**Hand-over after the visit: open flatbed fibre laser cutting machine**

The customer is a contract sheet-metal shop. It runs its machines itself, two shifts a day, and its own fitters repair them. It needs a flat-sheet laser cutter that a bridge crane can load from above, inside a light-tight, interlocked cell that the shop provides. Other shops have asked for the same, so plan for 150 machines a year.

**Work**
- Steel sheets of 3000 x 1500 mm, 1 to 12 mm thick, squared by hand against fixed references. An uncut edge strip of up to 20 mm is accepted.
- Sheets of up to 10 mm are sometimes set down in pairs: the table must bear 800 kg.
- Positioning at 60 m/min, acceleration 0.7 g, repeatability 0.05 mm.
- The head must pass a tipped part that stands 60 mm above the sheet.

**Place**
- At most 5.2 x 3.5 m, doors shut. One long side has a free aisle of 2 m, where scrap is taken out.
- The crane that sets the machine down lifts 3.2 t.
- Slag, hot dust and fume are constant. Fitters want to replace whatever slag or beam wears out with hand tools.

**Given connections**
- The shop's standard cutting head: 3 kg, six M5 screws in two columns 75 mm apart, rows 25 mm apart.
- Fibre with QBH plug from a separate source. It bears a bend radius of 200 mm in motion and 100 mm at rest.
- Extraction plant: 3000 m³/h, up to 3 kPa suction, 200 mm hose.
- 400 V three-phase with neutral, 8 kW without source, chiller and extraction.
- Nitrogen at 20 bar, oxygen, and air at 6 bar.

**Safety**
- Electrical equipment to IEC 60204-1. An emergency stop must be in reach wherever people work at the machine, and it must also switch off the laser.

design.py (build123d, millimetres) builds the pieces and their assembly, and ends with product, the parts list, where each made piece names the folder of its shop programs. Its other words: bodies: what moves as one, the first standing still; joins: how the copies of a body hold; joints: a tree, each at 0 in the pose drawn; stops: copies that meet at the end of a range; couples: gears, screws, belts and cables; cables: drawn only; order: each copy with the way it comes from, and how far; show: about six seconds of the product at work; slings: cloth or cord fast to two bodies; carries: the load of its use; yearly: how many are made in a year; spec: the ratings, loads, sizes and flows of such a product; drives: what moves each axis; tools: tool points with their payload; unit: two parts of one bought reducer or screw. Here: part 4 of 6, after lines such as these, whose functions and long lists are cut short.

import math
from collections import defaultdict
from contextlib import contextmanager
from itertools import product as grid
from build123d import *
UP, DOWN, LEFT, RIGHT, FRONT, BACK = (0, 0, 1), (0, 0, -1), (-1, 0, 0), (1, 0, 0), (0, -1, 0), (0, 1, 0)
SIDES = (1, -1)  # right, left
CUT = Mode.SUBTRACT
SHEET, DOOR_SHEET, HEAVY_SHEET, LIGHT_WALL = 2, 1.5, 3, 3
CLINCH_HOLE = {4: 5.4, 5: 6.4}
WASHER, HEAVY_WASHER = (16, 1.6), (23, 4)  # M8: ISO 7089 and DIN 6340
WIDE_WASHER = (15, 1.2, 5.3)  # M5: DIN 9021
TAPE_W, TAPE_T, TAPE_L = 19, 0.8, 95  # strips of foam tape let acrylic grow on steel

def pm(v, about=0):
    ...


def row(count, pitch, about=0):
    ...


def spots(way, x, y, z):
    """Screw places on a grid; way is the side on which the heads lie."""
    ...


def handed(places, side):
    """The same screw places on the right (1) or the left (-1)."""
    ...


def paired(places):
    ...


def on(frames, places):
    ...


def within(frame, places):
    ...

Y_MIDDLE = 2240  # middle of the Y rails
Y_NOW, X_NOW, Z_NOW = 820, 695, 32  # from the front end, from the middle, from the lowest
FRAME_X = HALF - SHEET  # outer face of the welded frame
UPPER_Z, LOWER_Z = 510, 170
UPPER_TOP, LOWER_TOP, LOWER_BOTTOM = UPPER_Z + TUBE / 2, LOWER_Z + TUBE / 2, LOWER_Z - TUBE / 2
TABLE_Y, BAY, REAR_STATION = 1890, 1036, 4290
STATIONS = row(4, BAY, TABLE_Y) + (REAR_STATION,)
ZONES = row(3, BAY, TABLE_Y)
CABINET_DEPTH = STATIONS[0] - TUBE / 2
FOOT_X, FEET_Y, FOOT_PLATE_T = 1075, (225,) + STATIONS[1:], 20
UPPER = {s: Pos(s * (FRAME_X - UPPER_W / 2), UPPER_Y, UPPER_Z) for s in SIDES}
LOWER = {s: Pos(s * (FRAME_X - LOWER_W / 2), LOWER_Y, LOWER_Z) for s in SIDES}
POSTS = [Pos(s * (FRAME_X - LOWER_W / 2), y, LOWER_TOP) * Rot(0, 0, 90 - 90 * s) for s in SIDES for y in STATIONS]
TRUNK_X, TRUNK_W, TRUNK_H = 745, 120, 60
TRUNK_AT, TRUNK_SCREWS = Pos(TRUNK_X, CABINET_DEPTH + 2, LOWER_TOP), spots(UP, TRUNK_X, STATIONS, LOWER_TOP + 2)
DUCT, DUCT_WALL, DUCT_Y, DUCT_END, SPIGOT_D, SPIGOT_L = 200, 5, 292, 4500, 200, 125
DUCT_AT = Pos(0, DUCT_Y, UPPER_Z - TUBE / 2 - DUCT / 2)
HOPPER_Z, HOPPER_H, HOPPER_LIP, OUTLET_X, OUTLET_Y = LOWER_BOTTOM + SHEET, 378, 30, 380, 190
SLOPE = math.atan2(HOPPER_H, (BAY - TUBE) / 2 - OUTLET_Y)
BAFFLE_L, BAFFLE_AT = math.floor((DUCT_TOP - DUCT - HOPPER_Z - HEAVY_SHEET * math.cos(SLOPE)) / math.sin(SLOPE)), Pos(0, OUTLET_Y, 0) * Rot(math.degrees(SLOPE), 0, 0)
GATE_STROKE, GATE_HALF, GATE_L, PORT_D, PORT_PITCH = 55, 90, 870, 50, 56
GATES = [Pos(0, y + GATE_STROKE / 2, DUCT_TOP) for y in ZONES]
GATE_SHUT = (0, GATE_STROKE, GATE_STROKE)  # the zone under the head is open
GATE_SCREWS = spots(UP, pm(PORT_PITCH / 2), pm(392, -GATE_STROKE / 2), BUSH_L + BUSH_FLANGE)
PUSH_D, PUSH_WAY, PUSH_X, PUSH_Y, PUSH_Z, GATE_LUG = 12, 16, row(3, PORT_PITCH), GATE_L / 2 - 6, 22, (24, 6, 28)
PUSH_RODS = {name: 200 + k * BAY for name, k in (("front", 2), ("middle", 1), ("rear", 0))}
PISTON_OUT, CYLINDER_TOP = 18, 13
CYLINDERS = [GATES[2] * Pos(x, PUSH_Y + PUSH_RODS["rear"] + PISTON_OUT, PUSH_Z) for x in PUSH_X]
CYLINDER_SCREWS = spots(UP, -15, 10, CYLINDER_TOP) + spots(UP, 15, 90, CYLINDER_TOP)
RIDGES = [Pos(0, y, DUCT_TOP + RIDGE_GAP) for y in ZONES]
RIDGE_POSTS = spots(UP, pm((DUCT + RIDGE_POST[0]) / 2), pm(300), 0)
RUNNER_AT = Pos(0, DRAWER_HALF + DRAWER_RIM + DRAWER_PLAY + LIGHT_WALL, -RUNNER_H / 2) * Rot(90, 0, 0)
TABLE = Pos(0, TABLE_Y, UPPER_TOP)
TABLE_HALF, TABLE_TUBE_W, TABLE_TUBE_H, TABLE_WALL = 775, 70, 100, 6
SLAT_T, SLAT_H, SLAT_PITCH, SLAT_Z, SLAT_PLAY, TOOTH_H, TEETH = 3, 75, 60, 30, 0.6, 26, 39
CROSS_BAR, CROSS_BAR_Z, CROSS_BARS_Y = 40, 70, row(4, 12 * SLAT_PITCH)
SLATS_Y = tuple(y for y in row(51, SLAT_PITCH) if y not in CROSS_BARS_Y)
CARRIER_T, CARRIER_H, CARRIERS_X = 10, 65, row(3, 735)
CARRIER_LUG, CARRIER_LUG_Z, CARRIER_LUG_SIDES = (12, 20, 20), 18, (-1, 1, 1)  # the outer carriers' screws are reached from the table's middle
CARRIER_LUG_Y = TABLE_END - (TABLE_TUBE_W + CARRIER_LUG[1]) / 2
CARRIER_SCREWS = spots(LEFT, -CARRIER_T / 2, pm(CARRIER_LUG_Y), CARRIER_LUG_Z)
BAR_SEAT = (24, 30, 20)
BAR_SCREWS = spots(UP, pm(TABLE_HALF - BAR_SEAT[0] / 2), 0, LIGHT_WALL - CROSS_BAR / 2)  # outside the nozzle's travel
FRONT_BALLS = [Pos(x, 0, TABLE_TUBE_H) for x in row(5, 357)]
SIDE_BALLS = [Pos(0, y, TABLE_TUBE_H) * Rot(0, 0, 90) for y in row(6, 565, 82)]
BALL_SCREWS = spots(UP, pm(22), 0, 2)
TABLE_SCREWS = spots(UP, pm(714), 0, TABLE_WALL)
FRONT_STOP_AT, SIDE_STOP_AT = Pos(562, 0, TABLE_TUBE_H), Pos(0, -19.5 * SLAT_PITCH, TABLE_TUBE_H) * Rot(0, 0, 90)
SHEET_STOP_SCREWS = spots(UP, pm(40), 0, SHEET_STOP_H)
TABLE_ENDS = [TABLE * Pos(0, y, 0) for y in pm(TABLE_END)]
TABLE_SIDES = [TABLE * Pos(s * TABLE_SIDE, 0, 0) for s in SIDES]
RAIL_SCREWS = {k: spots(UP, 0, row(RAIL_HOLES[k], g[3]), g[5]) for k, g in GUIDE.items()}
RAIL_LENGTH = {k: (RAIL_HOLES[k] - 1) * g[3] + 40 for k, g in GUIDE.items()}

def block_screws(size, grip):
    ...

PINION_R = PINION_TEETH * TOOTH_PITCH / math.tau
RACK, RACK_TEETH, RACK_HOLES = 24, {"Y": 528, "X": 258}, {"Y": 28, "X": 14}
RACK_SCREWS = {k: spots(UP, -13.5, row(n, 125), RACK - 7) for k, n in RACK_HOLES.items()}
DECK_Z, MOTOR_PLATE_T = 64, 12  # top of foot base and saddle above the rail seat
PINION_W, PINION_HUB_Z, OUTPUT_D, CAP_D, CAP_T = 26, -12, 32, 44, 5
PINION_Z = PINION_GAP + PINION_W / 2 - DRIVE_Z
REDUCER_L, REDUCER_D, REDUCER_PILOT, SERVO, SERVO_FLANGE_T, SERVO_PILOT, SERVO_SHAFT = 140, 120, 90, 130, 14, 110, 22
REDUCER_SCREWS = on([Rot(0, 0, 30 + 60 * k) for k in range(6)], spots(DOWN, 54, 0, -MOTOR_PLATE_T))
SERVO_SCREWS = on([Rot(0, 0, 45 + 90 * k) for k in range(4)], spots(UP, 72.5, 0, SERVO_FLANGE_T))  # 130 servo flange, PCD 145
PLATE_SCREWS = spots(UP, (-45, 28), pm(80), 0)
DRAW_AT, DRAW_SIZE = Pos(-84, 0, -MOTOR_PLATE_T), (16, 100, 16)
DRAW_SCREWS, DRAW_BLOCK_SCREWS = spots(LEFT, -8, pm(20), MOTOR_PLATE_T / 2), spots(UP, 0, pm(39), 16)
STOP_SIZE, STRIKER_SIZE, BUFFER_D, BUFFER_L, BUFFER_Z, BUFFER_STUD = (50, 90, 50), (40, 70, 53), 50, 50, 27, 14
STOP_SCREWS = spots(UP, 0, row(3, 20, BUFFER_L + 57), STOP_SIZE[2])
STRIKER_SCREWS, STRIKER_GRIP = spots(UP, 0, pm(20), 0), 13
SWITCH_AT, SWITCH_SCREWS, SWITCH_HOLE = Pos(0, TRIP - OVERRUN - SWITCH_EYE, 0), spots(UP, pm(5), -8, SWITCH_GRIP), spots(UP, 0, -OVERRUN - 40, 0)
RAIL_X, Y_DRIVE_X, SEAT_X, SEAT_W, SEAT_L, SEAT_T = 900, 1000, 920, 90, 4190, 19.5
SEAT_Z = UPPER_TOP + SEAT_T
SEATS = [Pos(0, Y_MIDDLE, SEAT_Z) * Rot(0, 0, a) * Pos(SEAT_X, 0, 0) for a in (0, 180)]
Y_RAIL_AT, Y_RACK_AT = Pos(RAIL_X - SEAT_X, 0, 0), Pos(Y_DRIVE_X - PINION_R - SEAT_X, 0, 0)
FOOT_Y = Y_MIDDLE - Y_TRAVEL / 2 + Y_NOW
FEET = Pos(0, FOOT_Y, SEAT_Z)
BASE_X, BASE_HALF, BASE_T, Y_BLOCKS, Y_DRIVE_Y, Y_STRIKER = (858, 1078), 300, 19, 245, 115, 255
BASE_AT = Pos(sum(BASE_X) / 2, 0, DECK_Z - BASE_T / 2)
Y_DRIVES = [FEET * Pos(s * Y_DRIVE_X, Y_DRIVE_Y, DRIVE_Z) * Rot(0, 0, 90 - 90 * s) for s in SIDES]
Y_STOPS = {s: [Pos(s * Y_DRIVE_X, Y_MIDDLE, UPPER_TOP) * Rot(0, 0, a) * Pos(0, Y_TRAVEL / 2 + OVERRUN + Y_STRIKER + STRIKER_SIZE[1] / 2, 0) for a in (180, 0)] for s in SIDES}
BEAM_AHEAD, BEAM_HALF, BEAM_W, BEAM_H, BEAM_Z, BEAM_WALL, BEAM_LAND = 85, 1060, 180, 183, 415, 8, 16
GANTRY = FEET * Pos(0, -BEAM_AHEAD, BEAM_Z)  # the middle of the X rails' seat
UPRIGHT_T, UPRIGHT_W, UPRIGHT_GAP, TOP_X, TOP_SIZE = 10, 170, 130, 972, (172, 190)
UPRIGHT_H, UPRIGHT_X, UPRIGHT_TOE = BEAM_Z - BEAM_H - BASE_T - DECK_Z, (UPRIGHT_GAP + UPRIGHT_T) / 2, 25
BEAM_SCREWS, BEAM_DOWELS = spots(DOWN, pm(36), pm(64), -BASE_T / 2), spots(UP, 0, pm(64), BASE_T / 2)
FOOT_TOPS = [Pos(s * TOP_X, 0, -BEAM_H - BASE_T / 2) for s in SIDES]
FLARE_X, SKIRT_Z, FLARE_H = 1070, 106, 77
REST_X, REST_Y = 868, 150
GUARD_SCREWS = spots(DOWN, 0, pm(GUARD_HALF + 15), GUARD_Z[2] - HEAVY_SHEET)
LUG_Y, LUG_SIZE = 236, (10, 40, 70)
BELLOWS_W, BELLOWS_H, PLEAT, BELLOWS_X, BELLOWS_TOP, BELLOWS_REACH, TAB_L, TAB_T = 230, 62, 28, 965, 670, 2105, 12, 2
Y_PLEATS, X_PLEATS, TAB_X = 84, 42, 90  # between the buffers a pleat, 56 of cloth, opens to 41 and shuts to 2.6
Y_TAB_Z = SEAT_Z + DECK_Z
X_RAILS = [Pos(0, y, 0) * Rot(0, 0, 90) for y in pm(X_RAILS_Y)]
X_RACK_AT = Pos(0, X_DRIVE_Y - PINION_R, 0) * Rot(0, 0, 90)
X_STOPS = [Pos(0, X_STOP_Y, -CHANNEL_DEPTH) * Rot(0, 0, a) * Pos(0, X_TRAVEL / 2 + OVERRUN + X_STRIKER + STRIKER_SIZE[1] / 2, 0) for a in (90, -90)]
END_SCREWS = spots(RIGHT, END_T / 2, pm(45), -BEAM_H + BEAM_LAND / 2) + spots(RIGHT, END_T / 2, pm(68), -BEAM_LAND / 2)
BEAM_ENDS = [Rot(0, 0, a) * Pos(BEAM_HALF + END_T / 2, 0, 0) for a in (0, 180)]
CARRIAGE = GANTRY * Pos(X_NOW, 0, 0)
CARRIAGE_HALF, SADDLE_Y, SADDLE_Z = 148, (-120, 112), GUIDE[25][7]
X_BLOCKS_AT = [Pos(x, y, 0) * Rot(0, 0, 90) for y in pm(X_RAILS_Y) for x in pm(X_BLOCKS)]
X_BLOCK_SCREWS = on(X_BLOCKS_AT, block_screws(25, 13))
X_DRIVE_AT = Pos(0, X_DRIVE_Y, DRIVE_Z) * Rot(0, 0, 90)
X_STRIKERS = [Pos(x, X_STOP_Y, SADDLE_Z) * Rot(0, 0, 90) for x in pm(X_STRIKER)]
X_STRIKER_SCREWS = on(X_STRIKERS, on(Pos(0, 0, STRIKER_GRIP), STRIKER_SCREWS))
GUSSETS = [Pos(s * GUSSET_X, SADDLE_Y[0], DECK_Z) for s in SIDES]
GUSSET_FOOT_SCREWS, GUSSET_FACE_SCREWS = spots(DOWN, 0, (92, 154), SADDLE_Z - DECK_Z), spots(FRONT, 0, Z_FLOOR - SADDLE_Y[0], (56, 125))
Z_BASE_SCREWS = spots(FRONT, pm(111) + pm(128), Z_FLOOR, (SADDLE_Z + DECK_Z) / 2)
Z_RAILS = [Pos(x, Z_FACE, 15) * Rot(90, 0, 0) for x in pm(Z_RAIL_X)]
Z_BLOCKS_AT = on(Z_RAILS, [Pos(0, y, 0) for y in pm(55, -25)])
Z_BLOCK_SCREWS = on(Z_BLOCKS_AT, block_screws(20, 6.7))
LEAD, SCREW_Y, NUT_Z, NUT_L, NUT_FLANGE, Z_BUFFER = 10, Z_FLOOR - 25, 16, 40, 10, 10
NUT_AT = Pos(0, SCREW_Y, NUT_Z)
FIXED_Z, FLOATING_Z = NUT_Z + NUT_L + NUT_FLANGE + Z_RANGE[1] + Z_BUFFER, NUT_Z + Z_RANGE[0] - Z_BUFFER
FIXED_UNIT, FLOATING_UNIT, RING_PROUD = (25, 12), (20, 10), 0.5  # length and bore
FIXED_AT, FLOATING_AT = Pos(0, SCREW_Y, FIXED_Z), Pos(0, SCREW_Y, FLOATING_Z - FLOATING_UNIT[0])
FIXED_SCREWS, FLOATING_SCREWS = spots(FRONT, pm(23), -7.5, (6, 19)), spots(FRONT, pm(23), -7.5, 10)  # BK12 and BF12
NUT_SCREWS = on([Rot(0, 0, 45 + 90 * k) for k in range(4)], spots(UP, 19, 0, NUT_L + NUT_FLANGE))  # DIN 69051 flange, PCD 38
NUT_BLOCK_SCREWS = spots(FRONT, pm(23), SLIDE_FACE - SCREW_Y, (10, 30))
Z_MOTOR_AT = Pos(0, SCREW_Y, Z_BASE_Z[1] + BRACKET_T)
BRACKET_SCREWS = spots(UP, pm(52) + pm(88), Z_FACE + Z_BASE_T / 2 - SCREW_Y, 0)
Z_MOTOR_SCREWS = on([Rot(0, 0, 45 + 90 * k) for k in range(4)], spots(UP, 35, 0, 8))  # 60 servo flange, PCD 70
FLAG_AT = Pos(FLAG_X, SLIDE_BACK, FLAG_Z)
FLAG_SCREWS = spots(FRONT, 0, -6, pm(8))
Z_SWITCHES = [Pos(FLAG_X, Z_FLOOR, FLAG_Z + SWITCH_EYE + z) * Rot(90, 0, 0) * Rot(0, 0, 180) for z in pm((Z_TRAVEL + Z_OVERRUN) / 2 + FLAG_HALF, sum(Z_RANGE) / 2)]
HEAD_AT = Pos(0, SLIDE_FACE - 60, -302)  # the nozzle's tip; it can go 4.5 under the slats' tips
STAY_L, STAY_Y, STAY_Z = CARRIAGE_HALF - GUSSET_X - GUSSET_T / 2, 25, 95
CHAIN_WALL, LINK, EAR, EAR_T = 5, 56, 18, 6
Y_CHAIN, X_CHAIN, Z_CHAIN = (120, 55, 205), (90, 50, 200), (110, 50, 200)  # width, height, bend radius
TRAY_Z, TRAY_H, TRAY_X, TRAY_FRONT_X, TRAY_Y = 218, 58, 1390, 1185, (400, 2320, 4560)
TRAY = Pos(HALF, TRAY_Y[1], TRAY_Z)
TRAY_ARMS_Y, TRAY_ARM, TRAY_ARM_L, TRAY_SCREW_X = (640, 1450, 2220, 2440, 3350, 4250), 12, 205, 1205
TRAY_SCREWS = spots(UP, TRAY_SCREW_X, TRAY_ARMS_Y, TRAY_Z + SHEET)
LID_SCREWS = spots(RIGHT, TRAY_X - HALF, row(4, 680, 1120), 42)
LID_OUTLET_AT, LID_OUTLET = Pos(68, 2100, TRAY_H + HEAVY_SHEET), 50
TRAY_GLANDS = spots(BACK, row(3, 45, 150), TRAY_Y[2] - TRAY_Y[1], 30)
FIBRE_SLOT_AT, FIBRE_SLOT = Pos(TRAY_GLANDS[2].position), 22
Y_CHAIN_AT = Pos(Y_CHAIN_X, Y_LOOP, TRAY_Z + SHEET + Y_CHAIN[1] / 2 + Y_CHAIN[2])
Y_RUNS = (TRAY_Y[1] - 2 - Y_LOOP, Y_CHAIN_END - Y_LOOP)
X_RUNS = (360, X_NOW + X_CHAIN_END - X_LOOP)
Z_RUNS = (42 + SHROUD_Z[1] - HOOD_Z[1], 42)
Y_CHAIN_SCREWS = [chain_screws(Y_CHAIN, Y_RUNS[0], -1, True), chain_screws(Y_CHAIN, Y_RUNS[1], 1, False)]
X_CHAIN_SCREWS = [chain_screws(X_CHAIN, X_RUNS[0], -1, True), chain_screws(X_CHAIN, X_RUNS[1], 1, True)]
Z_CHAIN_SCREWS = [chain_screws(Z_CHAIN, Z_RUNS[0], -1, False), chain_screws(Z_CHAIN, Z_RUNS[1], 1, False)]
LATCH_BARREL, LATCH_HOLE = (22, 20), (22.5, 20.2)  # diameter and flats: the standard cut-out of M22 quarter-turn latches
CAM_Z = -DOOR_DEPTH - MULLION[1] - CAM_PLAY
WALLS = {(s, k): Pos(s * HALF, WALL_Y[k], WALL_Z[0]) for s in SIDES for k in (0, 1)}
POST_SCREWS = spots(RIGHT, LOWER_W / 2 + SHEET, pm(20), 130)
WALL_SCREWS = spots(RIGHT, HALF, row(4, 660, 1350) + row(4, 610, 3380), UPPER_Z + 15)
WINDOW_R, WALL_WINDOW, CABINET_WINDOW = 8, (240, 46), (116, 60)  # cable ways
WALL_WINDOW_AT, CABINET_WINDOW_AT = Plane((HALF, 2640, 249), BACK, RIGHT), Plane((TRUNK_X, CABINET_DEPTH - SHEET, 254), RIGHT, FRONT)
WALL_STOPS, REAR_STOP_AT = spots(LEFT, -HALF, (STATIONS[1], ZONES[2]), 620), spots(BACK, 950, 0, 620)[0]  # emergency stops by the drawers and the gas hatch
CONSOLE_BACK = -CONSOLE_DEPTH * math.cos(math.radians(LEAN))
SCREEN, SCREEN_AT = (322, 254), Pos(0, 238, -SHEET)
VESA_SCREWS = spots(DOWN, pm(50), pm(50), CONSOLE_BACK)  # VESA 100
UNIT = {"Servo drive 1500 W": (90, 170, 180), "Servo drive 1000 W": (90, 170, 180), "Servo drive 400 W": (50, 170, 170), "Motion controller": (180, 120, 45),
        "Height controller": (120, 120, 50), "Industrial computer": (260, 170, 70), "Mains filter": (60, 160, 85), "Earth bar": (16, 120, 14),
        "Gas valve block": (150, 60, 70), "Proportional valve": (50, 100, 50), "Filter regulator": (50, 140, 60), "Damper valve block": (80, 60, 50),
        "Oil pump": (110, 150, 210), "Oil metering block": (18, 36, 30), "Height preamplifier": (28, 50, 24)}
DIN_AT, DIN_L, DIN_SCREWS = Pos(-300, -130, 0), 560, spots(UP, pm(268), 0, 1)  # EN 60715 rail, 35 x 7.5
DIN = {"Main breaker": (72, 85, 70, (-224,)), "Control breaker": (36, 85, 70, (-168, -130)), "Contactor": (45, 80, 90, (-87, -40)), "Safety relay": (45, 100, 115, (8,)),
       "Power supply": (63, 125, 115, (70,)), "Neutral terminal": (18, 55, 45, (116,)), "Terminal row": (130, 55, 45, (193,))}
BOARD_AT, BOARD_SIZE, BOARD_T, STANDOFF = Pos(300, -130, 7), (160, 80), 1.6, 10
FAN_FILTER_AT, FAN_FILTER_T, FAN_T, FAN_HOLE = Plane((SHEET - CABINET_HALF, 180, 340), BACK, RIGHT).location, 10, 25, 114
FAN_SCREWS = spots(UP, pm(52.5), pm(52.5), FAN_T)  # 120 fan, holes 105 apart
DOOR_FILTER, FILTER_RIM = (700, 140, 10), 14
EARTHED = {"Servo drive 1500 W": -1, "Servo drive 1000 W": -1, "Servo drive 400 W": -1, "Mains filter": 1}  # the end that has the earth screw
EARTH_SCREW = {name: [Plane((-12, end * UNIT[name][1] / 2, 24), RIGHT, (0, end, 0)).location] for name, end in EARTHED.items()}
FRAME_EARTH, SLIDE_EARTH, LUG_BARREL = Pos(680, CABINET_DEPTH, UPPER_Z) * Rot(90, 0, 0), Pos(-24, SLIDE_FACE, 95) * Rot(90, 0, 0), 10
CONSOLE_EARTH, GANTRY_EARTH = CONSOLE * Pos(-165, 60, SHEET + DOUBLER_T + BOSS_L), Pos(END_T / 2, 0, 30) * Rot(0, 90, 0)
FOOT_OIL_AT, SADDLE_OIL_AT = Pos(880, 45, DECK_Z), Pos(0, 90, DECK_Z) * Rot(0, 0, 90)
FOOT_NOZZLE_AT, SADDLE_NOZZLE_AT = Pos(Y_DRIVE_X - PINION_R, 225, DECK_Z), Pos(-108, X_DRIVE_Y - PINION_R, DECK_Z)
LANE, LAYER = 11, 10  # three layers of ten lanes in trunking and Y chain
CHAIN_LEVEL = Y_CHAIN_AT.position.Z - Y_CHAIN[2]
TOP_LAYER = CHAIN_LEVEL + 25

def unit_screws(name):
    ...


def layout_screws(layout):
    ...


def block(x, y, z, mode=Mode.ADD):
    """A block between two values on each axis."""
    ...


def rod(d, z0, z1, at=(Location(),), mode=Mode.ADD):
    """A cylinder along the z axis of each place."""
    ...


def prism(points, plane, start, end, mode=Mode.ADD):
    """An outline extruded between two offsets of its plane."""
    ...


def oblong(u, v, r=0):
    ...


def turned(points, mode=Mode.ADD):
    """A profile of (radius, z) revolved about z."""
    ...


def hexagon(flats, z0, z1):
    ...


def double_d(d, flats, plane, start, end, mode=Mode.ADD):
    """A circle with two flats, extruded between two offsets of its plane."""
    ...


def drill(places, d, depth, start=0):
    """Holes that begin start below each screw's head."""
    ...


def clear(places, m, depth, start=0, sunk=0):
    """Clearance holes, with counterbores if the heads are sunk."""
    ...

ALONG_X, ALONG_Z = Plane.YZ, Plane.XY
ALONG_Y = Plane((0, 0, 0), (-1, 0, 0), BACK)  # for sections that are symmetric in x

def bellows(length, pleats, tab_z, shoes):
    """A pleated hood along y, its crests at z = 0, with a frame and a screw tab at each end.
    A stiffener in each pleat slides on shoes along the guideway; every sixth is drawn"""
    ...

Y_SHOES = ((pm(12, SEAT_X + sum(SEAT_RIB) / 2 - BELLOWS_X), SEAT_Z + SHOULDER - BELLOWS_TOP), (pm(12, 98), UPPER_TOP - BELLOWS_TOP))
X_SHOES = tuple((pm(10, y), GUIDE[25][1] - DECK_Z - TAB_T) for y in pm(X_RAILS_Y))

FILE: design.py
def y_bellows(start, end):
    return end - start, Y_PLEATS, Y_TAB_Z - BELLOWS_TOP, Y_SHOES, [Pos(BELLOWS_X, start, BELLOWS_TOP), Pos(-BELLOWS_X, end, BELLOWS_TOP) * Rot(0, 0, 180)]


# length as drawn, pleats, height of the tabs, shoes, places
BELLOWS = {
    "front": y_bellows(Y_MIDDLE - BELLOWS_REACH, FOOT_Y - BASE_HALF),
    "rear": y_bellows(FOOT_Y + BASE_HALF, Y_MIDDLE + BELLOWS_REACH),
    "left": (BEAM_HALF + X_NOW - CARRIAGE_HALF, X_PLEATS, -TAB_T, X_SHOES, [GANTRY * Pos(-BEAM_HALF, 0, DECK_Z + TAB_T) * Rot(0, 0, -90)]),
    "right": (BEAM_HALF - X_NOW - CARRIAGE_HALF, X_PLEATS, -TAB_T, X_SHOES, [GANTRY * Pos(BEAM_HALF, 0, DECK_Z + TAB_T) * Rot(0, 0, 90)])}


def make_pleated_bellows_front():
    return bellows(*BELLOWS["front"][:4])


def make_pleated_bellows_rear():
    return bellows(*BELLOWS["rear"][:4])


def make_pleated_bellows_left():
    return bellows(*BELLOWS["left"][:4])


def make_pleated_bellows_right():
    return bellows(*BELLOWS["right"][:4])


def drag_chain(chain, runs, screws):
    """A closed chain that loops about x toward -y; its links are drawn as one piece with grooves"""
    w, h, r = chain

    def loop(half_w, half_h, mode):
        with BuildSketch(ALONG_X) as band:
            Circle(r + half_h)
            Circle(r - half_h, mode=CUT)
            Rectangle(2 * r, 4 * r, align=(Align.MIN, Align.CENTER), mode=CUT)
            for z, run in zip(pm(r), runs):
                with Locations((0, z)):
                    Rectangle(run, 2 * half_h, align=(Align.MIN, Align.CENTER))
        extrude(band.sketch, half_w, both=True, mode=mode)

    links = round(math.pi * r / LINK)
    joints = [Rot(180 * (k + 0.5) / links, 0, 0) * Pos(0, 0, r) for k in range(links)]
    joints += [Pos(0, y, z) for z, run in zip(pm(r), runs) for y in range(LINK // 2, int(run) - 34, LINK)]
    with BuildPart() as piece:
        loop(w / 2, h / 2, Mode.ADD)
        loop(w / 2 - CHAIN_WALL, h / 2 - CHAIN_WALL, CUT)
        with BuildSketch(*[Plane(j * Rot(90, 0, 0)) for j in joints]) as grooves:
            Rectangle(w + 2, h + 2)
            Rectangle(w - 3, h - 3, mode=CUT)
        extrude(grooves.sketch, 1, both=True, mode=CUT)
        with Locations(*on(screws[0] + screws[1], [Pos(0, 0, -EAR_T / 2)])):
            Box(EAR + 2, EAR + 2, EAR_T)
        clear(screws[0] + screws[1], 5, EAR_T)
    return piece.part


def make_cable_drag_chain_y():
    return drag_chain(Y_CHAIN, Y_RUNS, Y_CHAIN_SCREWS)


def make_cable_drag_chain_x():
    return drag_chain(X_CHAIN, X_RUNS, X_CHAIN_SCREWS)


def make_cable_drag_chain_z():
    return drag_chain(Z_CHAIN, Z_RUNS, Z_CHAIN_SCREWS)


# ================================================================ other bought parts
def make_levelling_foot():
    with BuildPart() as piece:
        turned([(0, 0), (55, 0), (55, 12, 3), (24, 26), (10, 26), (10, 145), (0, 145)])
        hexagon(30, 26, 40)
    return piece.part


def make_ball_transfer():
    with BuildPart() as piece:
        prism([(-38, 0, 7), (0, -21, 16), (38, 0, 7), (0, 21, 16)], ALONG_Z, 0, 2)
        turned([(0, 2), (15, 2), (15, 11), (10, 15), (0, 15)])
        with Locations((0, 0, 11.5)):
            Sphere(9.5)
        clear(BALL_SCREWS, 4, 2)
    return piece.part


def make_damper_cylinder():
    with BuildPart() as piece:
        block(pm(20), (0, 100), (-PUSH_Z, CYLINDER_TOP))
        drill(spots(FRONT, 0, 0, 0), 10.06, 20)
        drill(spots(FRONT, 0, 20, 0), 20.06, GATE_STROKE + 12)
        clear(CYLINDER_SCREWS, 4, PUSH_Z + CYLINDER_TOP)
    return piece.part


def make_damper_rod():
    """Drawn from the shoulder of its stud."""
    with BuildPart() as piece:
        rod(10, 0, GATE_STROKE + 38, spots(BACK, 0, 0, 0))
        rod(20, GATE_STROKE + 38, GATE_STROKE + 50, spots(BACK, 0, 0, 0))
        rod(6, 0, 12, spots(FRONT, 0, 0, 0))
    return piece.part


def make_trunking():
    length = REAR_STATION + 40 - CABINET_DEPTH - 2
    with BuildPart() as piece:
        block(pm(TRUNK_W / 2), (0, length), (0, TRUNK_H))
        block(pm(TRUNK_W / 2 - 2), (0, length), (2, TRUNK_H), CUT)
        block((0, TRUNK_W), pm(WALL_WINDOW[0], WALL_WINDOW_AT.origin.Y - CABINET_DEPTH), (2, TRUNK_H), CUT)
        block((0, TRUNK_W), (0, 120), (2, TRUNK_H), CUT)
        clear(within(TRUNK_AT, TRUNK_SCREWS), 5, 2)
    return piece.part

def unit(name, fins=0, sockets=0):
    """A cased unit on a back plate with two lugs."""
    w, h, d = UNIT[name]
    with BuildPart() as piece:
        block(pm(w / 2), pm(h / 2), (0, d))
        block(pm(min(w / 2, 20)), pm(h / 2 + 14), (0, 2))
        clear(unit_screws(name), 4, 2)
        if name in EARTHED:
            drill(EARTH_SCREW[name], 5, 11)
        for z in row(fins, 12, d / 2):
            block((w / 2 - 10, w / 2), pm(h / 2), pm(3, z), CUT)
        for y in row(sockets, h / (sockets + 0.5)):
            block((-w / 3, 0), pm(h / 16, y), (d - 8, d), CUT)
    return piece.part


def make_servo_drive_1500_w():
    return unit("Servo drive 1500 W", 8, 4)


def make_servo_drive_1000_w():
    return unit("Servo drive 1000 W", 8, 4)


def make_servo_drive_400_w():
    return unit("Servo drive 400 W", 8, 4)


def make_motion_controller():
    return unit("Motion controller", 0, 4)


def make_height_controller():
    return unit("Height controller", 0, 2)


def make_height_preamplifier():
    return unit("Height preamplifier")


def make_industrial_computer():
    return unit("Industrial computer", 4, 3)


def make_mains_filter():
    return unit("Mains filter")


def make_earth_bar():
    return unit("Earth bar", 0, 6)


def make_gas_valve_block():
    w, _, d = UNIT["Gas valve block"]
    with BuildPart() as piece:
        add(unit("Gas valve block"))
        rod(32, 0, 40, spots(UP, row(3, w / 3), 0, d))
    return piece.part


def make_proportional_valve():
    return unit("Proportional valve", 0, 1)


def make_filter_regulator():
    with BuildPart() as piece:
        add(unit("Filter regulator"))
        rod(40, 0, 20, spots(UP, 0, 30, UNIT["Filter regulator"][2]))
    return piece.part


def make_damper_valve_block():
    return unit("Damper valve block", 0, 3)


def make_oil_pump():
    with BuildPart() as piece:
        add(unit("Oil pump", 0, 1))
        rod(40, 0, 14, spots(UP, 0, -45, UNIT["Oil pump"][2]))  # filler cap
    return piece.part


def make_oil_metering_block():
    return unit("Oil metering block")


def make_oil_nozzle():
    """Its pipe ends just over the rack's teeth."""
    tip = RACK + 2 - DECK_Z
    with BuildPart() as piece:
        hexagon(11, 0, 8)
        turned([(0, 0), (4, 0), (4, -12), (2, -12), (2, tip), (0, tip)])
        rod(2, tip, 8, mode=CUT)
    return piece.part


def make_din_rail():
    half = [(13.5, 0), (13.5, 6.5), (17.5, 6.5), (17.5, 7.5), (12.5, 7.5), (12.5, 1)]
    with BuildPart() as piece:
        prism(half + [(-y, z) for y, z in half[::-1]], ALONG_X, *pm(DIN_L / 2))
        clear(DIN_SCREWS, 4, 1)
    return piece.part


def din_unit(name):
    """A stepped case whose foot clips round the rail."""
    w, h, d, _ = DIN[name]
    with BuildPart() as piece:
        block(pm(w / 2), pm(h / 2), (4.5, 0.7 * d))
        block(pm(w / 2), pm(h / 2 - 14), (0.7 * d, d))
        block(pm(w / 2), pm(17.5), (6.5, 7.5), CUT)
        block(pm(w / 2), pm(16.9), (4.5, 6.5), CUT)
    return piece.part


def make_main_breaker():
    return din_unit("Main breaker")


def make_control_breaker():
    return din_unit("Control breaker")


def make_contactor():
    return din_unit("Contactor")


def make_safety_relay():
    return din_unit("Safety relay")


def make_power_supply():
    return din_unit("Power supply")


def make_terminal_row():
    return din_unit("Terminal row")


def make_neutral_terminal():
    return din_unit("Neutral terminal")


def make_cabinet_fan():
    with BuildPart() as piece:
        prism(oblong(pm(60), pm(60), 6), ALONG_Z, 0, FAN_T)
        for r in (24, 33, 42, 51):
            turned(oblong((r, r + 6), (0, FAN_T)), CUT)
        block(pm(58), pm(3), (0, FAN_T))
        block(pm(3), pm(58), (0, FAN_T))
        clear(FAN_SCREWS, 4, FAN_T)
    return piece.part


def make_fan_filter():
    """A frame with a mat that slides out toward the door."""
    with BuildPart() as piece:
        prism(oblong(pm(63), pm(63), 6), ALONG_Z, 0, FAN_FILTER_T)
        rod(FAN_HOLE, FAN_FILTER_T - 4, FAN_FILTER_T, mode=CUT)
        clear(FAN_SCREWS, 4, FAN_T)
    return piece.part


def make_door_filter():
    """A frame behind the door's slots, with a mat that is changed from inside."""
    w, h, t = DOOR_FILTER
    with BuildPart() as piece:
        prism(oblong(pm(w / 2), pm(h / 2), 4), ALONG_Y, 0, t)
        prism(oblong(pm(w / 2 - FILTER_RIM), pm(h / 2 - FILTER_RIM)), ALONG_Y, 0, 3, CUT)
    return piece.part


def make_filter_gasket():
    """The frame's self-adhesive foam, which seals it to the door and lets it grow."""
    w, h, _ = DOOR_FILTER
    with BuildPart() as piece:
        prism(oblong(pm(w / 2), pm(h / 2), 4), ALONG_Y, -TAPE_T, 0)
        prism(oblong(pm(w / 2 - FILTER_RIM), pm(h / 2 - FILTER_RIM)), ALONG_Y, -TAPE_T, 0, CUT)
    return piece.part


def panel_unit(head, reach=40):
    """A head on a 22 mm threaded barrel."""
    with BuildPart() as piece:
        turned([(0, -reach), (10, -reach), (10, -14), (11, -14), (11, 0), *head])
    return piece.part


def push_button():
    return panel_unit([(17, 0), (17, 7, 1), (14, 7), (14, 11, 2), (0, 11)])


def make_green_button():
    return push_button()


def make_red_button():
    return push_button()


def make_blue_button():
    return push_button()


def make_emergency_stop():
    return panel_unit([(15, 0), (15, 10), (10, 10), (10, 16), (23, 16), (23, 28, 8), (0, 30)])


def make_usb_socket():
    with BuildPart() as piece:
        add(panel_unit([(13, 0), (12, 2), (0, 2)], 25))
        block(pm(6.5), pm(3), (-8, 2), CUT)  # USB type A
    return piece.part


def make_control_socket():
    with BuildPart() as piece:
        add(panel_unit([(14, 0), (14, 3), (11, 3), (11, 16), (8, 16), (8, 4), (0, 4)], 25))
    return piece.part


def make_main_switch():
    with BuildPart() as piece:
        add(panel_unit([(32, 0), (32, 8, 2), (22, 8), (22, 16), (0, 16)], 60))
        prism(oblong(pm(6), pm(26), 4), ALONG_Z, 16, 30)
    return piece.part


def make_beacon_base():
    with BuildPart() as piece:
        add(panel_unit([(36, 0), (36, 32, 3), (0, 32)], 20))
        rod(50, 24, 32, mode=CUT)
    return piece.part


def make_beacon_lens():
    with BuildPart() as piece:
        turned([(22, -8), (25, -8), (25, 0), (33, 0), (31, 58, 24), (0, 58), (0, 55), (28, 55, 21), (30, 3), (22, 3)])
    return piece.part


def make_gland():
    with BuildPart() as piece:
        turned([(7.5, -12), (11, -12), (11, 0), (13, 0), (13, 22, 4), (7.5, 22)])
        hexagon(27, 0, 6)
        rod(15, -12, 22, mode=CUT)
    return piece.part


def make_bulkhead_coupling():
    with BuildPart() as piece:
        turned([(0, -24), (8, -24), (8, -12), (11, -12), (11, 0), (9, 0), (9, 22, 1), (0, 22)])
        hexagon(27, 0, 6)
        rod(8, -24, 22, mode=CUT)
    return piece.part


def make_panel_nut():
    with BuildPart() as piece:
        hexagon(27, 0, 5)
        rod(22, 0, 5, mode=CUT)
    return piece.part


def make_grommet():
    with BuildPart() as piece:
        turned([(7, 2), (14, 2), (14, 0), (11, 0), (11, -SHEET), (13, -SHEET), (11, -SHEET - 2), (7, -SHEET - 2)])
    return piece.part


def make_blind_grommet():
    """Shuts the spare cable outlet in the tray's lid."""
    r, t = LID_OUTLET / 2, HEAVY_SHEET
    with BuildPart() as piece:
        turned([(0, 6), (r + 5, 6, 3), (r + 5, 0), (r, 0), (r, -t), (r + 2, -t), (r, -t - 2), (r - 4, -t - 2), (r - 4, 3), (0, 3)])
    return piece.part


def make_split_grommet():
    """Opens to take the fibre; the tray lid shuts it in."""
    r, top = FIBRE_SLOT / 2, TRAY_H - FIBRE_SLOT_AT.position.Z
    with BuildPart() as piece:
        for half, y in ((r + 3, (0, 3)), (r, (-SHEET, 0)), (r + 3, (-SHEET - 10, -SHEET))):
            block(pm(half), y, (0, top))
            rod(2 * half, *y, spots(BACK, 0, 0, 0))
        rod(8, -20, 20, spots(BACK, 0, 0, 0), CUT)
    return piece.part


def edge_guard(size):
    """Rubber channel round a window."""
    ring = lambda grow: oblong(pm(size[0] / 2 + grow), pm(size[1] / 2 + grow), WINDOW_R + grow)
    with BuildPart() as piece:
        for grow, z in ((3, (0, 1)), (0, (-SHEET, 0)), (3, (-SHEET - 1, -SHEET))):
            prism(ring(grow), ALONG_Z, *z)
        prism(ring(-1.5), ALONG_Z, -SHEET - 1, 1, CUT)
    return piece.part


def make_wall_grommet():
    return edge_guard(WALL_WINDOW)


def make_cabinet_grommet():
    """Strips of foam rubber close round each layer of cables."""
    w, h = CABINET_WINDOW
    with BuildPart() as piece:
        add(edge_guard(CABINET_WINDOW))
        prism(oblong(pm(w / 2 + 3), pm(h / 2 + 3), WINDOW_R + 3), ALONG_Z, 1, 12)
        for z in (*row(3, LAYER, CHAIN_LEVEL), TOP_LAYER):
            block(pm(w / 2 - 2), pm(3, z - CABINET_WINDOW_AT.origin.Z), (1, 12), CUT)
    return piece.part


def make_latch_body():
    with BuildPart() as piece:
        prism(oblong(pm(17), (-116, 18), 14), ALONG_Z, 0, 4)
        double_d(*LATCH_BARREL, ALONG_Z, CAM_Z + 0.1, 0)
        rod(12.1, CAM_Z, 4, mode=CUT)
    return piece.part


def make_latch_handle():
    with BuildPart() as piece:
        prism(oblong(pm(9), (-106, 10), 8), ALONG_Z, 4.1, 10)
        rod(12, CAM_Z, 5)
        block(pm(4), pm(4), (CAM_Z - HEAVY_SHEET + 0.2, CAM_Z))
        rod(5, CAM_Z - HEAVY_SHEET, CAM_Z + 10, mode=CUT)
    return piece.part


def make_monitor():
    with BuildPart() as piece:
        block(pm(SCREEN[0] / 2 + 14), pm(SCREEN[1] / 2 + 10), (-30, 0))
        block(pm(110), pm(85), (CONSOLE_BACK + SHEET, -30))
        drill(VESA_SCREWS, 4, 10, SHEET)
    return piece.part


def make_keyboard():
    with BuildPart() as piece:
        prism(oblong(pm(143), pm(76), 6), ALONG_Z, 0, 12)
        with Locations(*[(x, y, 14) for x in row(14, 19) for y in row(5, 19, 24)], *[(s * x, -33, 14) for s in SIDES for x in row(4, 19, 95)]):
            Box(16, 16, 6)
        block(pm(55), pm(8, -33), (11, 17))
    return piece.part


def make_mouse():
    with BuildPart() as piece:
        for z, a, b in ((0, 29, 50), (10, 31, 53), (24, 25, 43), (33, 10, 19)):
            with BuildSketch(ALONG_Z.offset(z)):
                Ellipse(a, b)
        loft()
    return piece.part


def screw(standard, m, length):
    """Socket screws: ISO 4762 cap, ISO 7380 button and ISO 10642 countersunk."""
    r, key = m / 2, {3: 2.5, 4: 3, 5: 4, 6: 5, 8: 6, 10: 8}[m] * (1 if standard == "ISO4762" else 0.8)
    shank = [(0, -length), (r - 0.4, -length), (r, 0.4 - length)]
    with BuildPart() as piece:
        if standard == "ISO4762":
            head, top = {3: 2.75, 4: 3.5, 5: 4.25, 6: 5, 8: 6.5, 10: 8}[m], m
            turned([*shank, (r, 0), (head, 0), (head, 0.9 * m), (head - 0.1 * m, m), (0, m)])
        elif standard == "ISO7380":
            top = 0.55 * m
            turned([*shank, (r, 0), (0.95 * m, 0), (0.95 * m, 0.08 * m), (0.86 * m, 0.22 * m), (0.42 * m, top), (0, top)])
        else:
            top = 0
            turned([*shank, (r, -0.62 * m), (1.12 * m, 0), (0, 0)])
        with BuildSketch(ALONG_Z.offset(top)):
            RegularPolygon(key / 2, 6, major_radius=False)
        extrude(amount=-0.45 * m, mode=CUT)
    return piece.part


def make_foot_nut():
    with BuildPart() as piece:
        hexagon(30, 0, 18)
        turned([(10, 0), (15, 0), (17.4, 1.9), (17.4, 16.1), (15, 18), (10, 18)], Mode.INTERSECT)
    return piece.part


def make_dowel():
    with BuildPart() as piece:
        rod(8, 0, 30)
        chamfer(piece.edges().filter_by(GeomType.CIRCLE), 0.8)
    return piece.part


def clinch_nut(m, d, h):
    with BuildPart() as piece:
        turned([(m / 2, -0.9), (CLINCH_HOLE[m] / 2, -0.9), (CLINCH_HOLE[m] / 2, 0), (d / 2, 0), (d / 2, h), (m / 2, h)])
    return piece.part


def make_clinch_nut_m4():
    return clinch_nut(4, 7.9, 2)


def make_clinch_nut_m5():
    return clinch_nut(5, 8.7, 2)


def washer(d, t, bore=8.4):
    with BuildPart() as piece:
        turned(oblong((bore / 2, d / 2), (0, t)))
    return piece.part


def make_washer():
    return washer(*WASHER)


def make_heavy_washer():
    return washer(*HEAVY_WASHER)


def make_wide_washer():
    return washer(*WIDE_WASHER)


def make_foam_tape():
    with BuildPart() as piece:
        block(pm(TAPE_W / 2), (-TAPE_T, 0), pm(TAPE_L / 2))
    return piece.part


def make_hex_spacer():
    with BuildPart() as piece:
        hexagon(8, -STAY_L, 0)
        rod(5, -STAY_L - 8, -STAY_L)
        drill([Location()], 5, 10)
    return piece.part


def make_earth_lug():
    with BuildPart() as piece:
        prism(oblong((-5, LUG_BARREL + 3), pm(5), 4), ALONG_Z, 0, 1)
        rod(5.5, 1, 12, [Pos(LUG_BARREL, 0, 0)])
        rod(5.3, 0, 1, mode=CUT)
    return piece.part


def make_standoff():
    with BuildPart() as piece:
        turned(oblong((1.5, 2.1), (0, STANDOFF)))
    return piece.part


# ================================================================ where each copy goes, in the order of assembly
PLACES, BODIES, JOINS, ORDER = defaultdict(list), defaultdict(list, bed=[]), [], []
BENCHES = [ORDER]
HAND = {1: "right", -1: "left"}
STANDARD = {"Cap screw": "ISO4762", "Button screw": "ISO7380", "Countersunk screw": "ISO10642"}


def copies(piece, places, body):
    names = []
    for place in places if isinstance(places, list) else [places]:
        PLACES[piece].append(place)
        names.append(f"{piece}-{len(PLACES[piece])}")
    BODIES[body] += names
    return names


def step(names, way, travel, **more):
    BENCHES[-1].append({"put": list(names), **(more or {"from": [round(v, 4) for v in way], "travel": travel})} if BENCHES[-1] else {"put": list(names)})


def put(piece, places, way=UP, travel=700, body="bed", **more):
    names = copies(piece, places, body)
    step(names, way, travel, **more)
    return names


def put_along(piece, places, travel, body="bed", sense=1):
    """Each copy comes along its own z axis."""
    names, ways = copies(piece, places, body), defaultdict(list)
    for name, place in zip(names, places):
        ways[tuple(round(sense * v, 4) + 0 for v in place.z_axis.direction)].append(name)
    for way, some in ways.items():
        step(some, way, travel)
    return names


def fasten(size, places, body="bed", kind="Cap screw"):
    return put_along(f"{kind} {size}", places, int(size.split("x")[1]) + 12, body)


def button(size, places, body="bed"):
    return fasten(size, places, body, "Button screw")


def on_washers(piece, washer_size, size, places, body):
    put_along(piece, places, 20, body)
    fasten(size, [p * Pos(0, 0, washer_size[1]) for p in places], body)


def join(how, firsts, seconds):
    """Each of the longer list with its share of the shorter one."""
    count = max(len(firsts), len(seconds))
    JOINS.extend([firsts[k * len(firsts) // count], seconds[k * len(seconds) // count], how] for k in range(count))


def weld(firsts, *others):
    for seconds in others:
        join("weld", firsts, seconds)
    return firsts


def clinch(sheet, m, screws, grip, body="bed", t=SHEET):
    """Clinch nuts behind a thin sheet, for screws that hold something grip thick on it."""
    join("press", put_along(f"Clinch nut M{m}", [p * Pos(0, 0, -grip - t) * Rot(180, 0, 0) for p in screws], 24, body), sheet)
    return sheet


def stick(piece, place, tapes, sheet, body="bed"):
    """Acrylic on the front of a sheet, with strips of foam tape between them."""
    strips = put("Foam tape", tapes, FRONT, body=body)
    join("glue", strips, sheet)
    join("glue", put(piece, Pos(0, -TAPE_T, 0) * place, FRONT, body=body), strips)


def earth(places, body="bed"):
    put_along("Earth lug", places, 30, body)
    button("M5x10", [p * Pos(0, 0, 1) for p in places], body)


def earth_on_boss(place, sheet, body="bed"):
    weld(put_along("Earth boss", [place], 40, body), sheet)
    earth([place], body)


@contextmanager
def aside(name, way=UP, travel=700, **more):
    """A group that is built on the bench and then put in as one."""
    BENCHES.append([])
    yield
    steps = BENCHES.pop()
    BENCHES[-1].append({"group": name, "steps": steps})
    step(["@" + name], way, travel, **more)


# Bed
lower = put("Lower tube right", LOWER[1])
lower_cross = weld(put("Lower cross tube", [Pos(0, y, LOWER_Z) * Rot(0, 0, 180 * (y == REAR_STATION)) for y in STATIONS]), lower)
lower += weld(put("Lower tube left", LOWER[-1]), lower_cross)
posts = weld(put("Bed post for arm", POSTS[0]) + put("Bed post", POSTS[1:]), lower)
upper = weld(put("Upper tube right", UPPER[1]) + put("Upper tube left", UPPER[-1]), posts)
ends = put("End cross tube", [Pos(0, y, UPPER_Z) * Rot(0, 0, 180 * (y == REAR_STATION)) for y in (STATIONS[0], *STATIONS[3:])])
cross = weld(ends[:1] + put("Upper cross tube", [Pos(0, y, UPPER_Z) for y in STATIONS[1:3]]) + ends[1:], upper[:1], upper[1:])
with aside("duct", BACK, 4400):
    duct = put("Exhaust duct", DUCT_AT)
    weld(put("Duct cap", DUCT_AT * Pos(0, -HEAVY_SHEET, 0), FRONT), duct)
    outlet = weld(put("Duct outlet", DUCT_AT * Pos(0, DUCT_END - DUCT_Y, 0), BACK), duct)
    weld(put("Exhaust spigot", DUCT_AT * Pos(0, DUCT_END - DUCT_Y + HEAVY_SHEET, 0) * Rot(-90, 0, 0), BACK), outlet)
weld(duct, cross)
hoppers = [weld(put("Hopper", [Pos(0, y, HOPPER_Z) * Rot(0, 0, 180 * k) * Pos(DUCT / 2, 0, 0) for y in ZONES]), [upper[k]], cross[:3], cross[1:4]) for k in (0, 1)]
for turn in (0, 180):
    weld(put_along("Hopper baffle", [Pos(0, y, HOPPER_Z) * Rot(0, 0, turn) * BAFFLE_AT for y in ZONES], 100, sense=-1), *hoppers)
weld(put("Ridge post", on(RIDGES, RIDGE_POSTS)), duct)
weld(put("Foot plate", [Pos(s * FOOT_X, y, LOWER_BOTTOM) for s in SIDES for y in FEET_Y], DOWN), lower)
for k, y in enumerate(ZONES):
    with aside(f"drawer guide {k + 1}", DOWN):
        cover = put("Drawer cover", Pos(0, y, LOWER_BOTTOM))
        runners = weld(put("Drawer runner", [Pos(0, y, LOWER_BOTTOM) * Rot(0, 0, a) * RUNNER_AT for a in (0, 180)], DOWN), cover)
    weld(runners, lower[:1], lower[1:])
weld(put("Tray arm", [Pos(FRAME_X, y, TRAY_Z) for y in TRAY_ARMS_Y], RIGHT), lower[:1])
weld(put("Rail seat long", SEATS), upper)
weld(put("Rail seat short", SEATS), upper)
weld(put("Bellows anchor", [Pos(s * BELLOWS_X, y, Y_TAB_Z) for s in SIDES for y in pm(BELLOWS_REACH + TAB_L / 2, Y_MIDDLE)]), upper)
for k, (s, y) in enumerate(grid(SIDES, FEET_Y)):
    with aside(f"foot {k + 1}", DOWN, 150):
        put("Levelling foot", Pos(s * FOOT_X, y, 0))
        put("Foot nut", Pos(s * FOOT_X, y, LOWER_BOTTOM - FOOT_PLATE_T - 18), UP, 100)

# Dampers and trunking
for k, (gate, shut, x) in enumerate(zip(GATES, GATE_SHUT, PUSH_X)):
    with aside(f"gate {k + 1}"):
        leaf = put("Damper gate", gate * Pos(0, -shut, 0), body=f"damper {k + 1}")
        weld(put("Gate lug", gate * Pos(x, PUSH_Y - shut, PUSH_Z), body=f"damper {k + 1}"), leaf)
put("Flanged bush", [p * Rot(180, 0, 0) for p in on(GATES, GATE_SCREWS)], UP, 22)
button("M5x12", on(GATES, GATE_SCREWS))
for k, (lug, cylinder, shut, name) in enumerate(zip(PLACES["Gate lug"], CYLINDERS, GATE_SHUT, PUSH_RODS)):
    damper = f"damper {k + 1}"
    put("Push rod " + name, lug, BACK, 3400, damper)
    fasten("M6x20", on(lug, spots(FRONT, 0, -GATE_LUG[1], 0)), damper)
    step(copies("Damper cylinder", cylinder, "bed") + copies("Damper rod", cylinder * Pos(0, -PISTON_OUT - shut, 0), damper), BACK, 0, path=[[0, 20, 0], [0, 0, 300]])
fasten("M4x40", on(CYLINDERS, CYLINDER_SCREWS))
put("Duct ridge", RIDGES)
fasten("M6x12", on(RIDGES, on(Pos(0, 0, HEAVY_SHEET), RIDGE_POSTS)))
join("rests", put("Hopper liner", [Pos(0, y, HOPPER_Z + HEAVY_SHEET / math.cos(SLOPE)) * Rot(0, 0, 180 * k) * Pos(DUCT / 2, 0, 0) for k in (0, 1) for y in ZONES]), hoppers[0] + hoppers[1])
join("rests", put("Tube shield", [Pos(x, y, UPPER_TOP) for y in STATIONS[1:3] for x in pm(CARRIERS_X[2] / 2)]), cross[1:3])
put("Trunking", TRUNK_AT, BACK, 4400)
button("M5x10", TRUNK_SCREWS)


def fit_units(plate, layout, body="bed"):
    for name, places in layout.items():
        put_along(name, on(plate, places), 250, body)
    button("M4x8", on(plate, layout_screws(layout)), body)


def fit_stops(places, body):
    for place in places:
        with aside(f"stop {len(PLACES['Buffer']) + 1}"):
            put("Stop block", place, body=body)
            put_along("Buffer", on(place, spots(FRONT, 0, BUFFER_L, BUFFER_Z)), 30, body)
    fasten("M8x65", on(places, STOP_SCREWS), body)
    put("Limit switch", on(places, [SWITCH_AT]), body=body)
    fasten("M3x12", on(places, on(SWITCH_AT, SWITCH_SCREWS)), body)


def fit_drive(name, place, body, axis, along):
    """Reducer, motor and pinion on their plate, lowered beside the rack and drawn into mesh; along is the pinion's way from the rack's middle."""
    turn, top, out = place * Rot(0, 0, math.degrees(along / PINION_R)), place * Pos(0, 0, REDUCER_L), place.x_axis.direction
    with aside(name + " drive", path=[[round(5 * v) for v in out], [0, 0, 600]]):
        step(copies("Reducer case", place, body) + copies("Reducer output", turn, name + " pinion") + copies("Reducer input", place, name + " rotor"), UP, 0)
        put("Motor plate", place, DOWN, 120, body)
        fasten("M6x25", on(place, REDUCER_SCREWS), body, "Countersunk screw")
        put("Pinion", turn, DOWN, 120, name + " pinion")
        end = turn * Pos(0, 0, PINION_Z - PINION_W / 2) * Rot(180, 0, 0)
        put("Pinion cap", end, DOWN, 50, name + " pinion")
        fasten("M8x25", [end * Pos(0, 0, CAP_T)], name + " pinion")
        step(copies(axis + " motor", top * Rot(0, 0, -90 if axis == "Y" else 180), body) + copies(axis + " rotor", top, name + " rotor"), UP, 120)
        fasten("M8x30", on(top, SERVO_SCREWS), body)
    put("Draw block", place * DRAW_AT, body=body)
    fasten("M6x30", on(place * DRAW_AT, DRAW_BLOCK_SCREWS + DRAW_SCREWS), body)
    on_washers("Heavy washer", HEAVY_WASHER, "M8x30", on(place, PLATE_SCREWS), body)


# Y rails, racks and stops
put("Y rail", on(SEATS, [Y_RAIL_AT]))
fasten("M8x30", on(SEATS, on(Y_RAIL_AT, RAIL_SCREWS[30])))
put("Y rack", on(SEATS, [Y_RACK_AT]))
fasten("M6x30", on(SEATS, on(Y_RACK_AT, RACK_SCREWS["Y"])))
for y, end in zip(pm(Y_BLOCKS, FOOT_Y), pm(RAIL_LENGTH[30] / 2 + 60, Y_MIDDLE)):
    put("Y block", [Pos(s * RAIL_X, y, SEAT_Z) for s in SIDES], body="gantry", path=[[0, end - y, 0], [0, 0, 300]])
fit_stops(Y_STOPS[1] + Y_STOPS[-1], "bed")

# Table
with aside("table"):
    table_ends = put("Table front", TABLE_ENDS[0])
    table_sides = weld(put("Table side right", TABLE_SIDES[0]) + put("Table side left", TABLE_SIDES[1]), table_ends)
    table_ends = table_ends + weld(put("Table rear", TABLE_ENDS[1]), table_sides)
    for end, y in zip(table_ends, pm(CARRIER_LUG_Y)):
        weld(put("Carrier lug", [TABLE * Pos(x + s * (CARRIER_T + CARRIER_LUG[0]) / 2, y, CARRIER_LUG_Z) for x, s in zip(CARRIERS_X, CARRIER_LUG_SIDES)]), [end])
    weld(put("Bar seat", [TABLE * Pos(s * (TABLE_HALF - BAR_SEAT[0] / 2), y, CROSS_BAR_Z - CROSS_BAR / 2) for s in SIDES for y in CROSS_BARS_Y]), table_sides)
    carriers = put("Slat carrier", [TABLE * Pos(x, 0, 0) for x in CARRIERS_X])
    fasten("M6x20", [p for x, s in zip(CARRIERS_X, CARRIER_LUG_SIDES) for p in on(TABLE * Pos(x, 0, 0), handed(CARRIER_SCREWS, s))])
    cross_bars = [TABLE * Pos(0, y, CROSS_BAR_Z) for y in CROSS_BARS_Y]
    put("Table cross bar", cross_bars)
    put_along("Cap screw M6x12", on(cross_bars, BAR_SCREWS), 100)
put_along("Cap screw M8x16", on(TABLE_ENDS, TABLE_SCREWS), 150)
slats = put("Slat", [TABLE * Pos(0, y, SLAT_Z) for y in SLATS_Y])
for carrier in carriers:
    join("rests", slats, [carrier])
balls = on(TABLE_ENDS[0], FRONT_BALLS) + on(TABLE_SIDES, SIDE_BALLS)
put("Ball transfer", balls)
button("M4x8", on(balls, BALL_SCREWS))
put("Front sheet stop", TABLE_ENDS[0] * FRONT_STOP_AT)
put("Side sheet stop", TABLE_SIDES[0] * SIDE_STOP_AT)
fasten("M6x20", on([TABLE_ENDS[0] * FRONT_STOP_AT, TABLE_SIDES[0] * SIDE_STOP_AT], SHEET_STOP_SCREWS), kind="Countersunk screw")

# Side walls and chain tray
for (s, half), place in WALLS.items():
    put(f"Side wall {HAND[s]} {('front', 'rear')[half]}", place, (s, 0, 0), 400)
button("M5x10", paired(WALL_SCREWS) + on(POSTS, POST_SCREWS))
join("snap", put("Wall grommet", WALL_WINDOW_AT.location, RIGHT, 40), ["Side wall right rear-1"])
with aside("front tray"):
    clinch(put("Chain tray front", TRAY), 5, on(Y_CHAIN_AT, Y_CHAIN_SCREWS[0]), EAR_T)
with aside("rear tray", RIGHT):
    tray = put("Chain tray rear", TRAY)
    weld(put("Tray end", TRAY), tray)
    weld(put("Tray bearer", TRAY), tray)
button("M5x10", TRAY_SCREWS)


def fit_in_panel(piece, places, body="bed", wall=SHEET):
    put_along(piece, places, 90, body)
    put_along("Panel nut", [p * Pos(0, 0, -wall) * Rot(180, 0, 0) for p in places], 60, body)


fit_in_panel("Emergency stop", WALL_STOPS)
fit_in_panel("Bulkhead coupling", on(TRAY, TRAY_GLANDS[:2]))
put("Split grommet", TRAY * FIBRE_SLOT_AT, UP, 60)
with aside("tray lid", path=[[0, 0, 60], [400, 0, 0]]):
    lid = clinch(put("Tray lid", TRAY), 4, on(TRAY, LID_SCREWS), SHEET, t=HEAVY_SHEET)
    join("snap", put("Blind grommet", TRAY * LID_OUTLET_AT, UP, 40), lid)
button("M4x8", on(TRAY, LID_SCREWS))

# Gantry
with aside("gantry"):
    put("Beam", GANTRY, body="gantry")
    put("X rail", on(GANTRY, X_RAILS), body="gantry")
    fasten("M6x25", on(GANTRY, on(X_RAILS, RAIL_SCREWS[25])), "gantry")
    put("X rack", GANTRY * X_RACK_AT, body="gantry")
    fasten("M6x30", on(GANTRY * X_RACK_AT, RACK_SCREWS["X"]), "gantry")
    for k in (0, 1):
        put("X block", on(CARRIAGE, X_BLOCKS_AT[k::2]), RIGHT, 700, "carriage")
    fit_stops(on(GANTRY, X_STOPS), "gantry")
    for s, top in zip(SIDES, on(GANTRY, FOOT_TOPS)):
        with aside(f"gantry foot {HAND[s]}", DOWN):
            base = put("Foot base " + HAND[s], FEET * Pos(s * BASE_AT.position.X, 0, BASE_AT.position.Z), body="gantry")
            stand = FEET * Pos(s * TOP_X, -BEAM_AHEAD, DECK_Z)
            rib = weld(put("Foot rib", stand, body="gantry"), base)
            uprights = weld(put("Foot upright", stand * Pos(s * UPRIGHT_X, 0, 0), body="gantry") + put("Foot web", stand * Pos(-s * UPRIGHT_X, 0, 0), body="gantry"), base, rib)
            foot_top = weld(put("Foot top", top, body="gantry"), uprights)
            weld(put("Flare lug", [FEET * Pos(s * (FLARE_X - SHEET), y, DECK_Z) * Rot(0, 0, 90 - 90 * s) for y in pm(LUG_Y)], body="gantry"), base)
            weld(put("Rest post", [FEET * Pos(s * REST_X, y, DECK_Z) for y in pm(REST_Y)], LEFT if s > 0 else RIGHT, body="gantry"), base)
            with aside("pinion guard " + HAND[s], DOWN):
                guard = put("Pinion guard", Y_DRIVES[s < 0], body="gantry")
                weld(put("Guard strip", Y_DRIVES[s < 0], DOWN, body="gantry"), guard)
            fasten("M5x12", on(Y_DRIVES[s < 0], GUARD_SCREWS), "gantry")
            put("Oil nozzle", on(FEET, handed([FOOT_NOZZLE_AT], s)), UP, 50, "gantry")
            join("press", put("Dowel", [p * Pos(0, 0, -BASE_T + 1) for p in on(top, BEAM_DOWELS)], UP, 50, "gantry"), foot_top)
            fit_units(FEET, {"Oil metering block": handed([FOOT_OIL_AT], s)}, "gantry")
            strikers = [FEET * Pos(s * Y_DRIVE_X, y, DECK_Z - BASE_T) for y in pm(Y_STRIKER)]
            put("Striker", strikers, DOWN, body="gantry")
            fasten("M10x35", on(strikers, on(Pos(0, 0, BASE_T), STRIKER_SCREWS)), "gantry")
        fasten("M10x35", on(top, BEAM_SCREWS), "gantry")
    for s, end in zip(SIDES, on(GANTRY, BEAM_ENDS)):
        put("Beam end plate", end, (s, 0, 0), body="gantry")
        fasten("M6x25", on(end, END_SCREWS), "gantry")
    earth([GANTRY * BEAM_ENDS[0] * GANTRY_EARTH], "gantry")
on_washers("Washer", WASHER, "M8x30", on([FEET * Pos(s * RAIL_X, y, 0) for s in SIDES for y in pm(Y_BLOCKS)], block_screws(30, BASE_T)), "gantry")
for s, place in zip(SIDES, Y_DRIVES):
    fit_drive("Y " + HAND[s], place, "gantry", "Y", s * (place.position.Y - Y_MIDDLE))

# Carriage
with aside("saddle"):
    put("Saddle", CARRIAGE, body="carriage")
    put("Striker", on(CARRIAGE, X_STRIKERS), DOWN, body="carriage")
    fasten("M10x30", on(CARRIAGE, X_STRIKER_SCREWS), "carriage")
    put("Oil nozzle", CARRIAGE * SADDLE_NOZZLE_AT, UP, 50, "carriage")
    fit_units(CARRIAGE, {"Oil metering block": [SADDLE_OIL_AT]}, "carriage")
    put("Gusset", on(CARRIAGE, GUSSETS), body="carriage")
    fasten("M6x35", on(CARRIAGE, on(GUSSETS, GUSSET_FOOT_SCREWS)), "carriage")
fasten("M6x20", on(CARRIAGE, X_BLOCK_SCREWS), "carriage")
fit_drive("X", CARRIAGE * X_DRIVE_AT, "carriage", "X", -X_NOW)
with aside("Z unit", FRONT):
    put("Z base", CARRIAGE, body="carriage")
    put("Z rail", on(CARRIAGE, Z_RAILS), FRONT, body="carriage")
    fasten("M5x20", on(CARRIAGE, on(Z_RAILS, RAIL_SCREWS[20])), "carriage")
    for k in (0, 1):
        put("Z block", on(CARRIAGE, Z_BLOCKS_AT[k::2]), UP, 400, "slide")
    with aside("ball screw", FRONT):
        step(copies("Ball screw", CARRIAGE * FIXED_AT, "Z screw") + copies("Ball nut", CARRIAGE * NUT_AT, "slide"), UP, 0)
        put("Nut block", CARRIAGE * NUT_AT, DOWN, 150, "slide")
        fasten("M5x20", on(CARRIAGE * NUT_AT, NUT_SCREWS), "slide")
        z_buffers = put("Z buffer", CARRIAGE * Pos(0, SCREW_Y, FLOATING_Z), DOWN, 60, "carriage") + put("Z buffer", CARRIAGE * FIXED_AT * Pos(0, 0, -Z_BUFFER), UP, 100, "carriage")
        floating = copies("Floating bearing unit", CARRIAGE * FLOATING_AT, "carriage") + copies("Floating bearing ring", CARRIAGE * FLOATING_AT, "Z screw")
        fixed = copies("Fixed bearing unit", CARRIAGE * FIXED_AT, "carriage") + copies("Fixed bearing rings", CARRIAGE * FIXED_AT, "Z screw")
        step(floating, DOWN, 60)
        step(fixed, UP, 100)
        join("glue", z_buffers, [floating[0], fixed[0]])
        join("press", floating[1:], ["Ball screw-1"])  # a push fit, kept by the support's own circlip
        put("Bearing nut", CARRIAGE * FIXED_AT * Pos(0, 0, FIXED_UNIT[0] + RING_PROUD), UP, 60, "Z screw")
        join("clamp", put("Coupling", CARRIAGE * FIXED_AT * Pos(0, 0, 42), UP, 60, "Z screw"), ["Ball screw-1", "Z rotor-1"])
    fasten("M6x45", on(CARRIAGE, on(FIXED_AT, FIXED_SCREWS) + on(FLOATING_AT, FLOATING_SCREWS)), "carriage")
    put("Z motor bracket", CARRIAGE * Z_MOTOR_AT, body="carriage")
    fasten("M6x30", on(CARRIAGE * Z_MOTOR_AT, BRACKET_SCREWS), "carriage")
    step(copies("Z motor", CARRIAGE * Z_MOTOR_AT, "carriage") + copies("Z rotor", CARRIAGE * Z_MOTOR_AT, "Z screw"), UP, 100)
    fasten("M5x20", on(CARRIAGE * Z_MOTOR_AT, Z_MOTOR_SCREWS), "carriage")
    put("Limit switch", on(CARRIAGE, Z_SWITCHES), FRONT, body="carriage")
    fasten("M3x12", on(CARRIAGE, on(Z_SWITCHES, SWITCH_SCREWS)), "carriage")
    with aside("slide", FRONT):
        put("Z slide", CARRIAGE, body="slide")
        put("Z flag", CARRIAGE * FLAG_AT, BACK, body="slide")
        fasten("M5x12", on(CARRIAGE * FLAG_AT, FLAG_SCREWS), "slide")
    fasten("M5x12", on(CARRIAGE, Z_BLOCK_SCREWS), "slide")
    fasten("M6x25", on(CARRIAGE * NUT_AT, NUT_BLOCK_SCREWS), "slide")
put_along("Cap screw M8x30", on(CARRIAGE, Z_BASE_SCREWS), 100, "carriage")
put_along("Cap screw M6x25", on(CARRIAGE, on(GUSSETS, GUSSET_FACE_SCREWS)), 100, "carriage")
with aside("head", FRONT):
    put("Cutting head", CARRIAGE * HEAD_AT, body="slide")
    put("Nozzle", CARRIAGE * HEAD_AT, DOWN, 30, "slide")
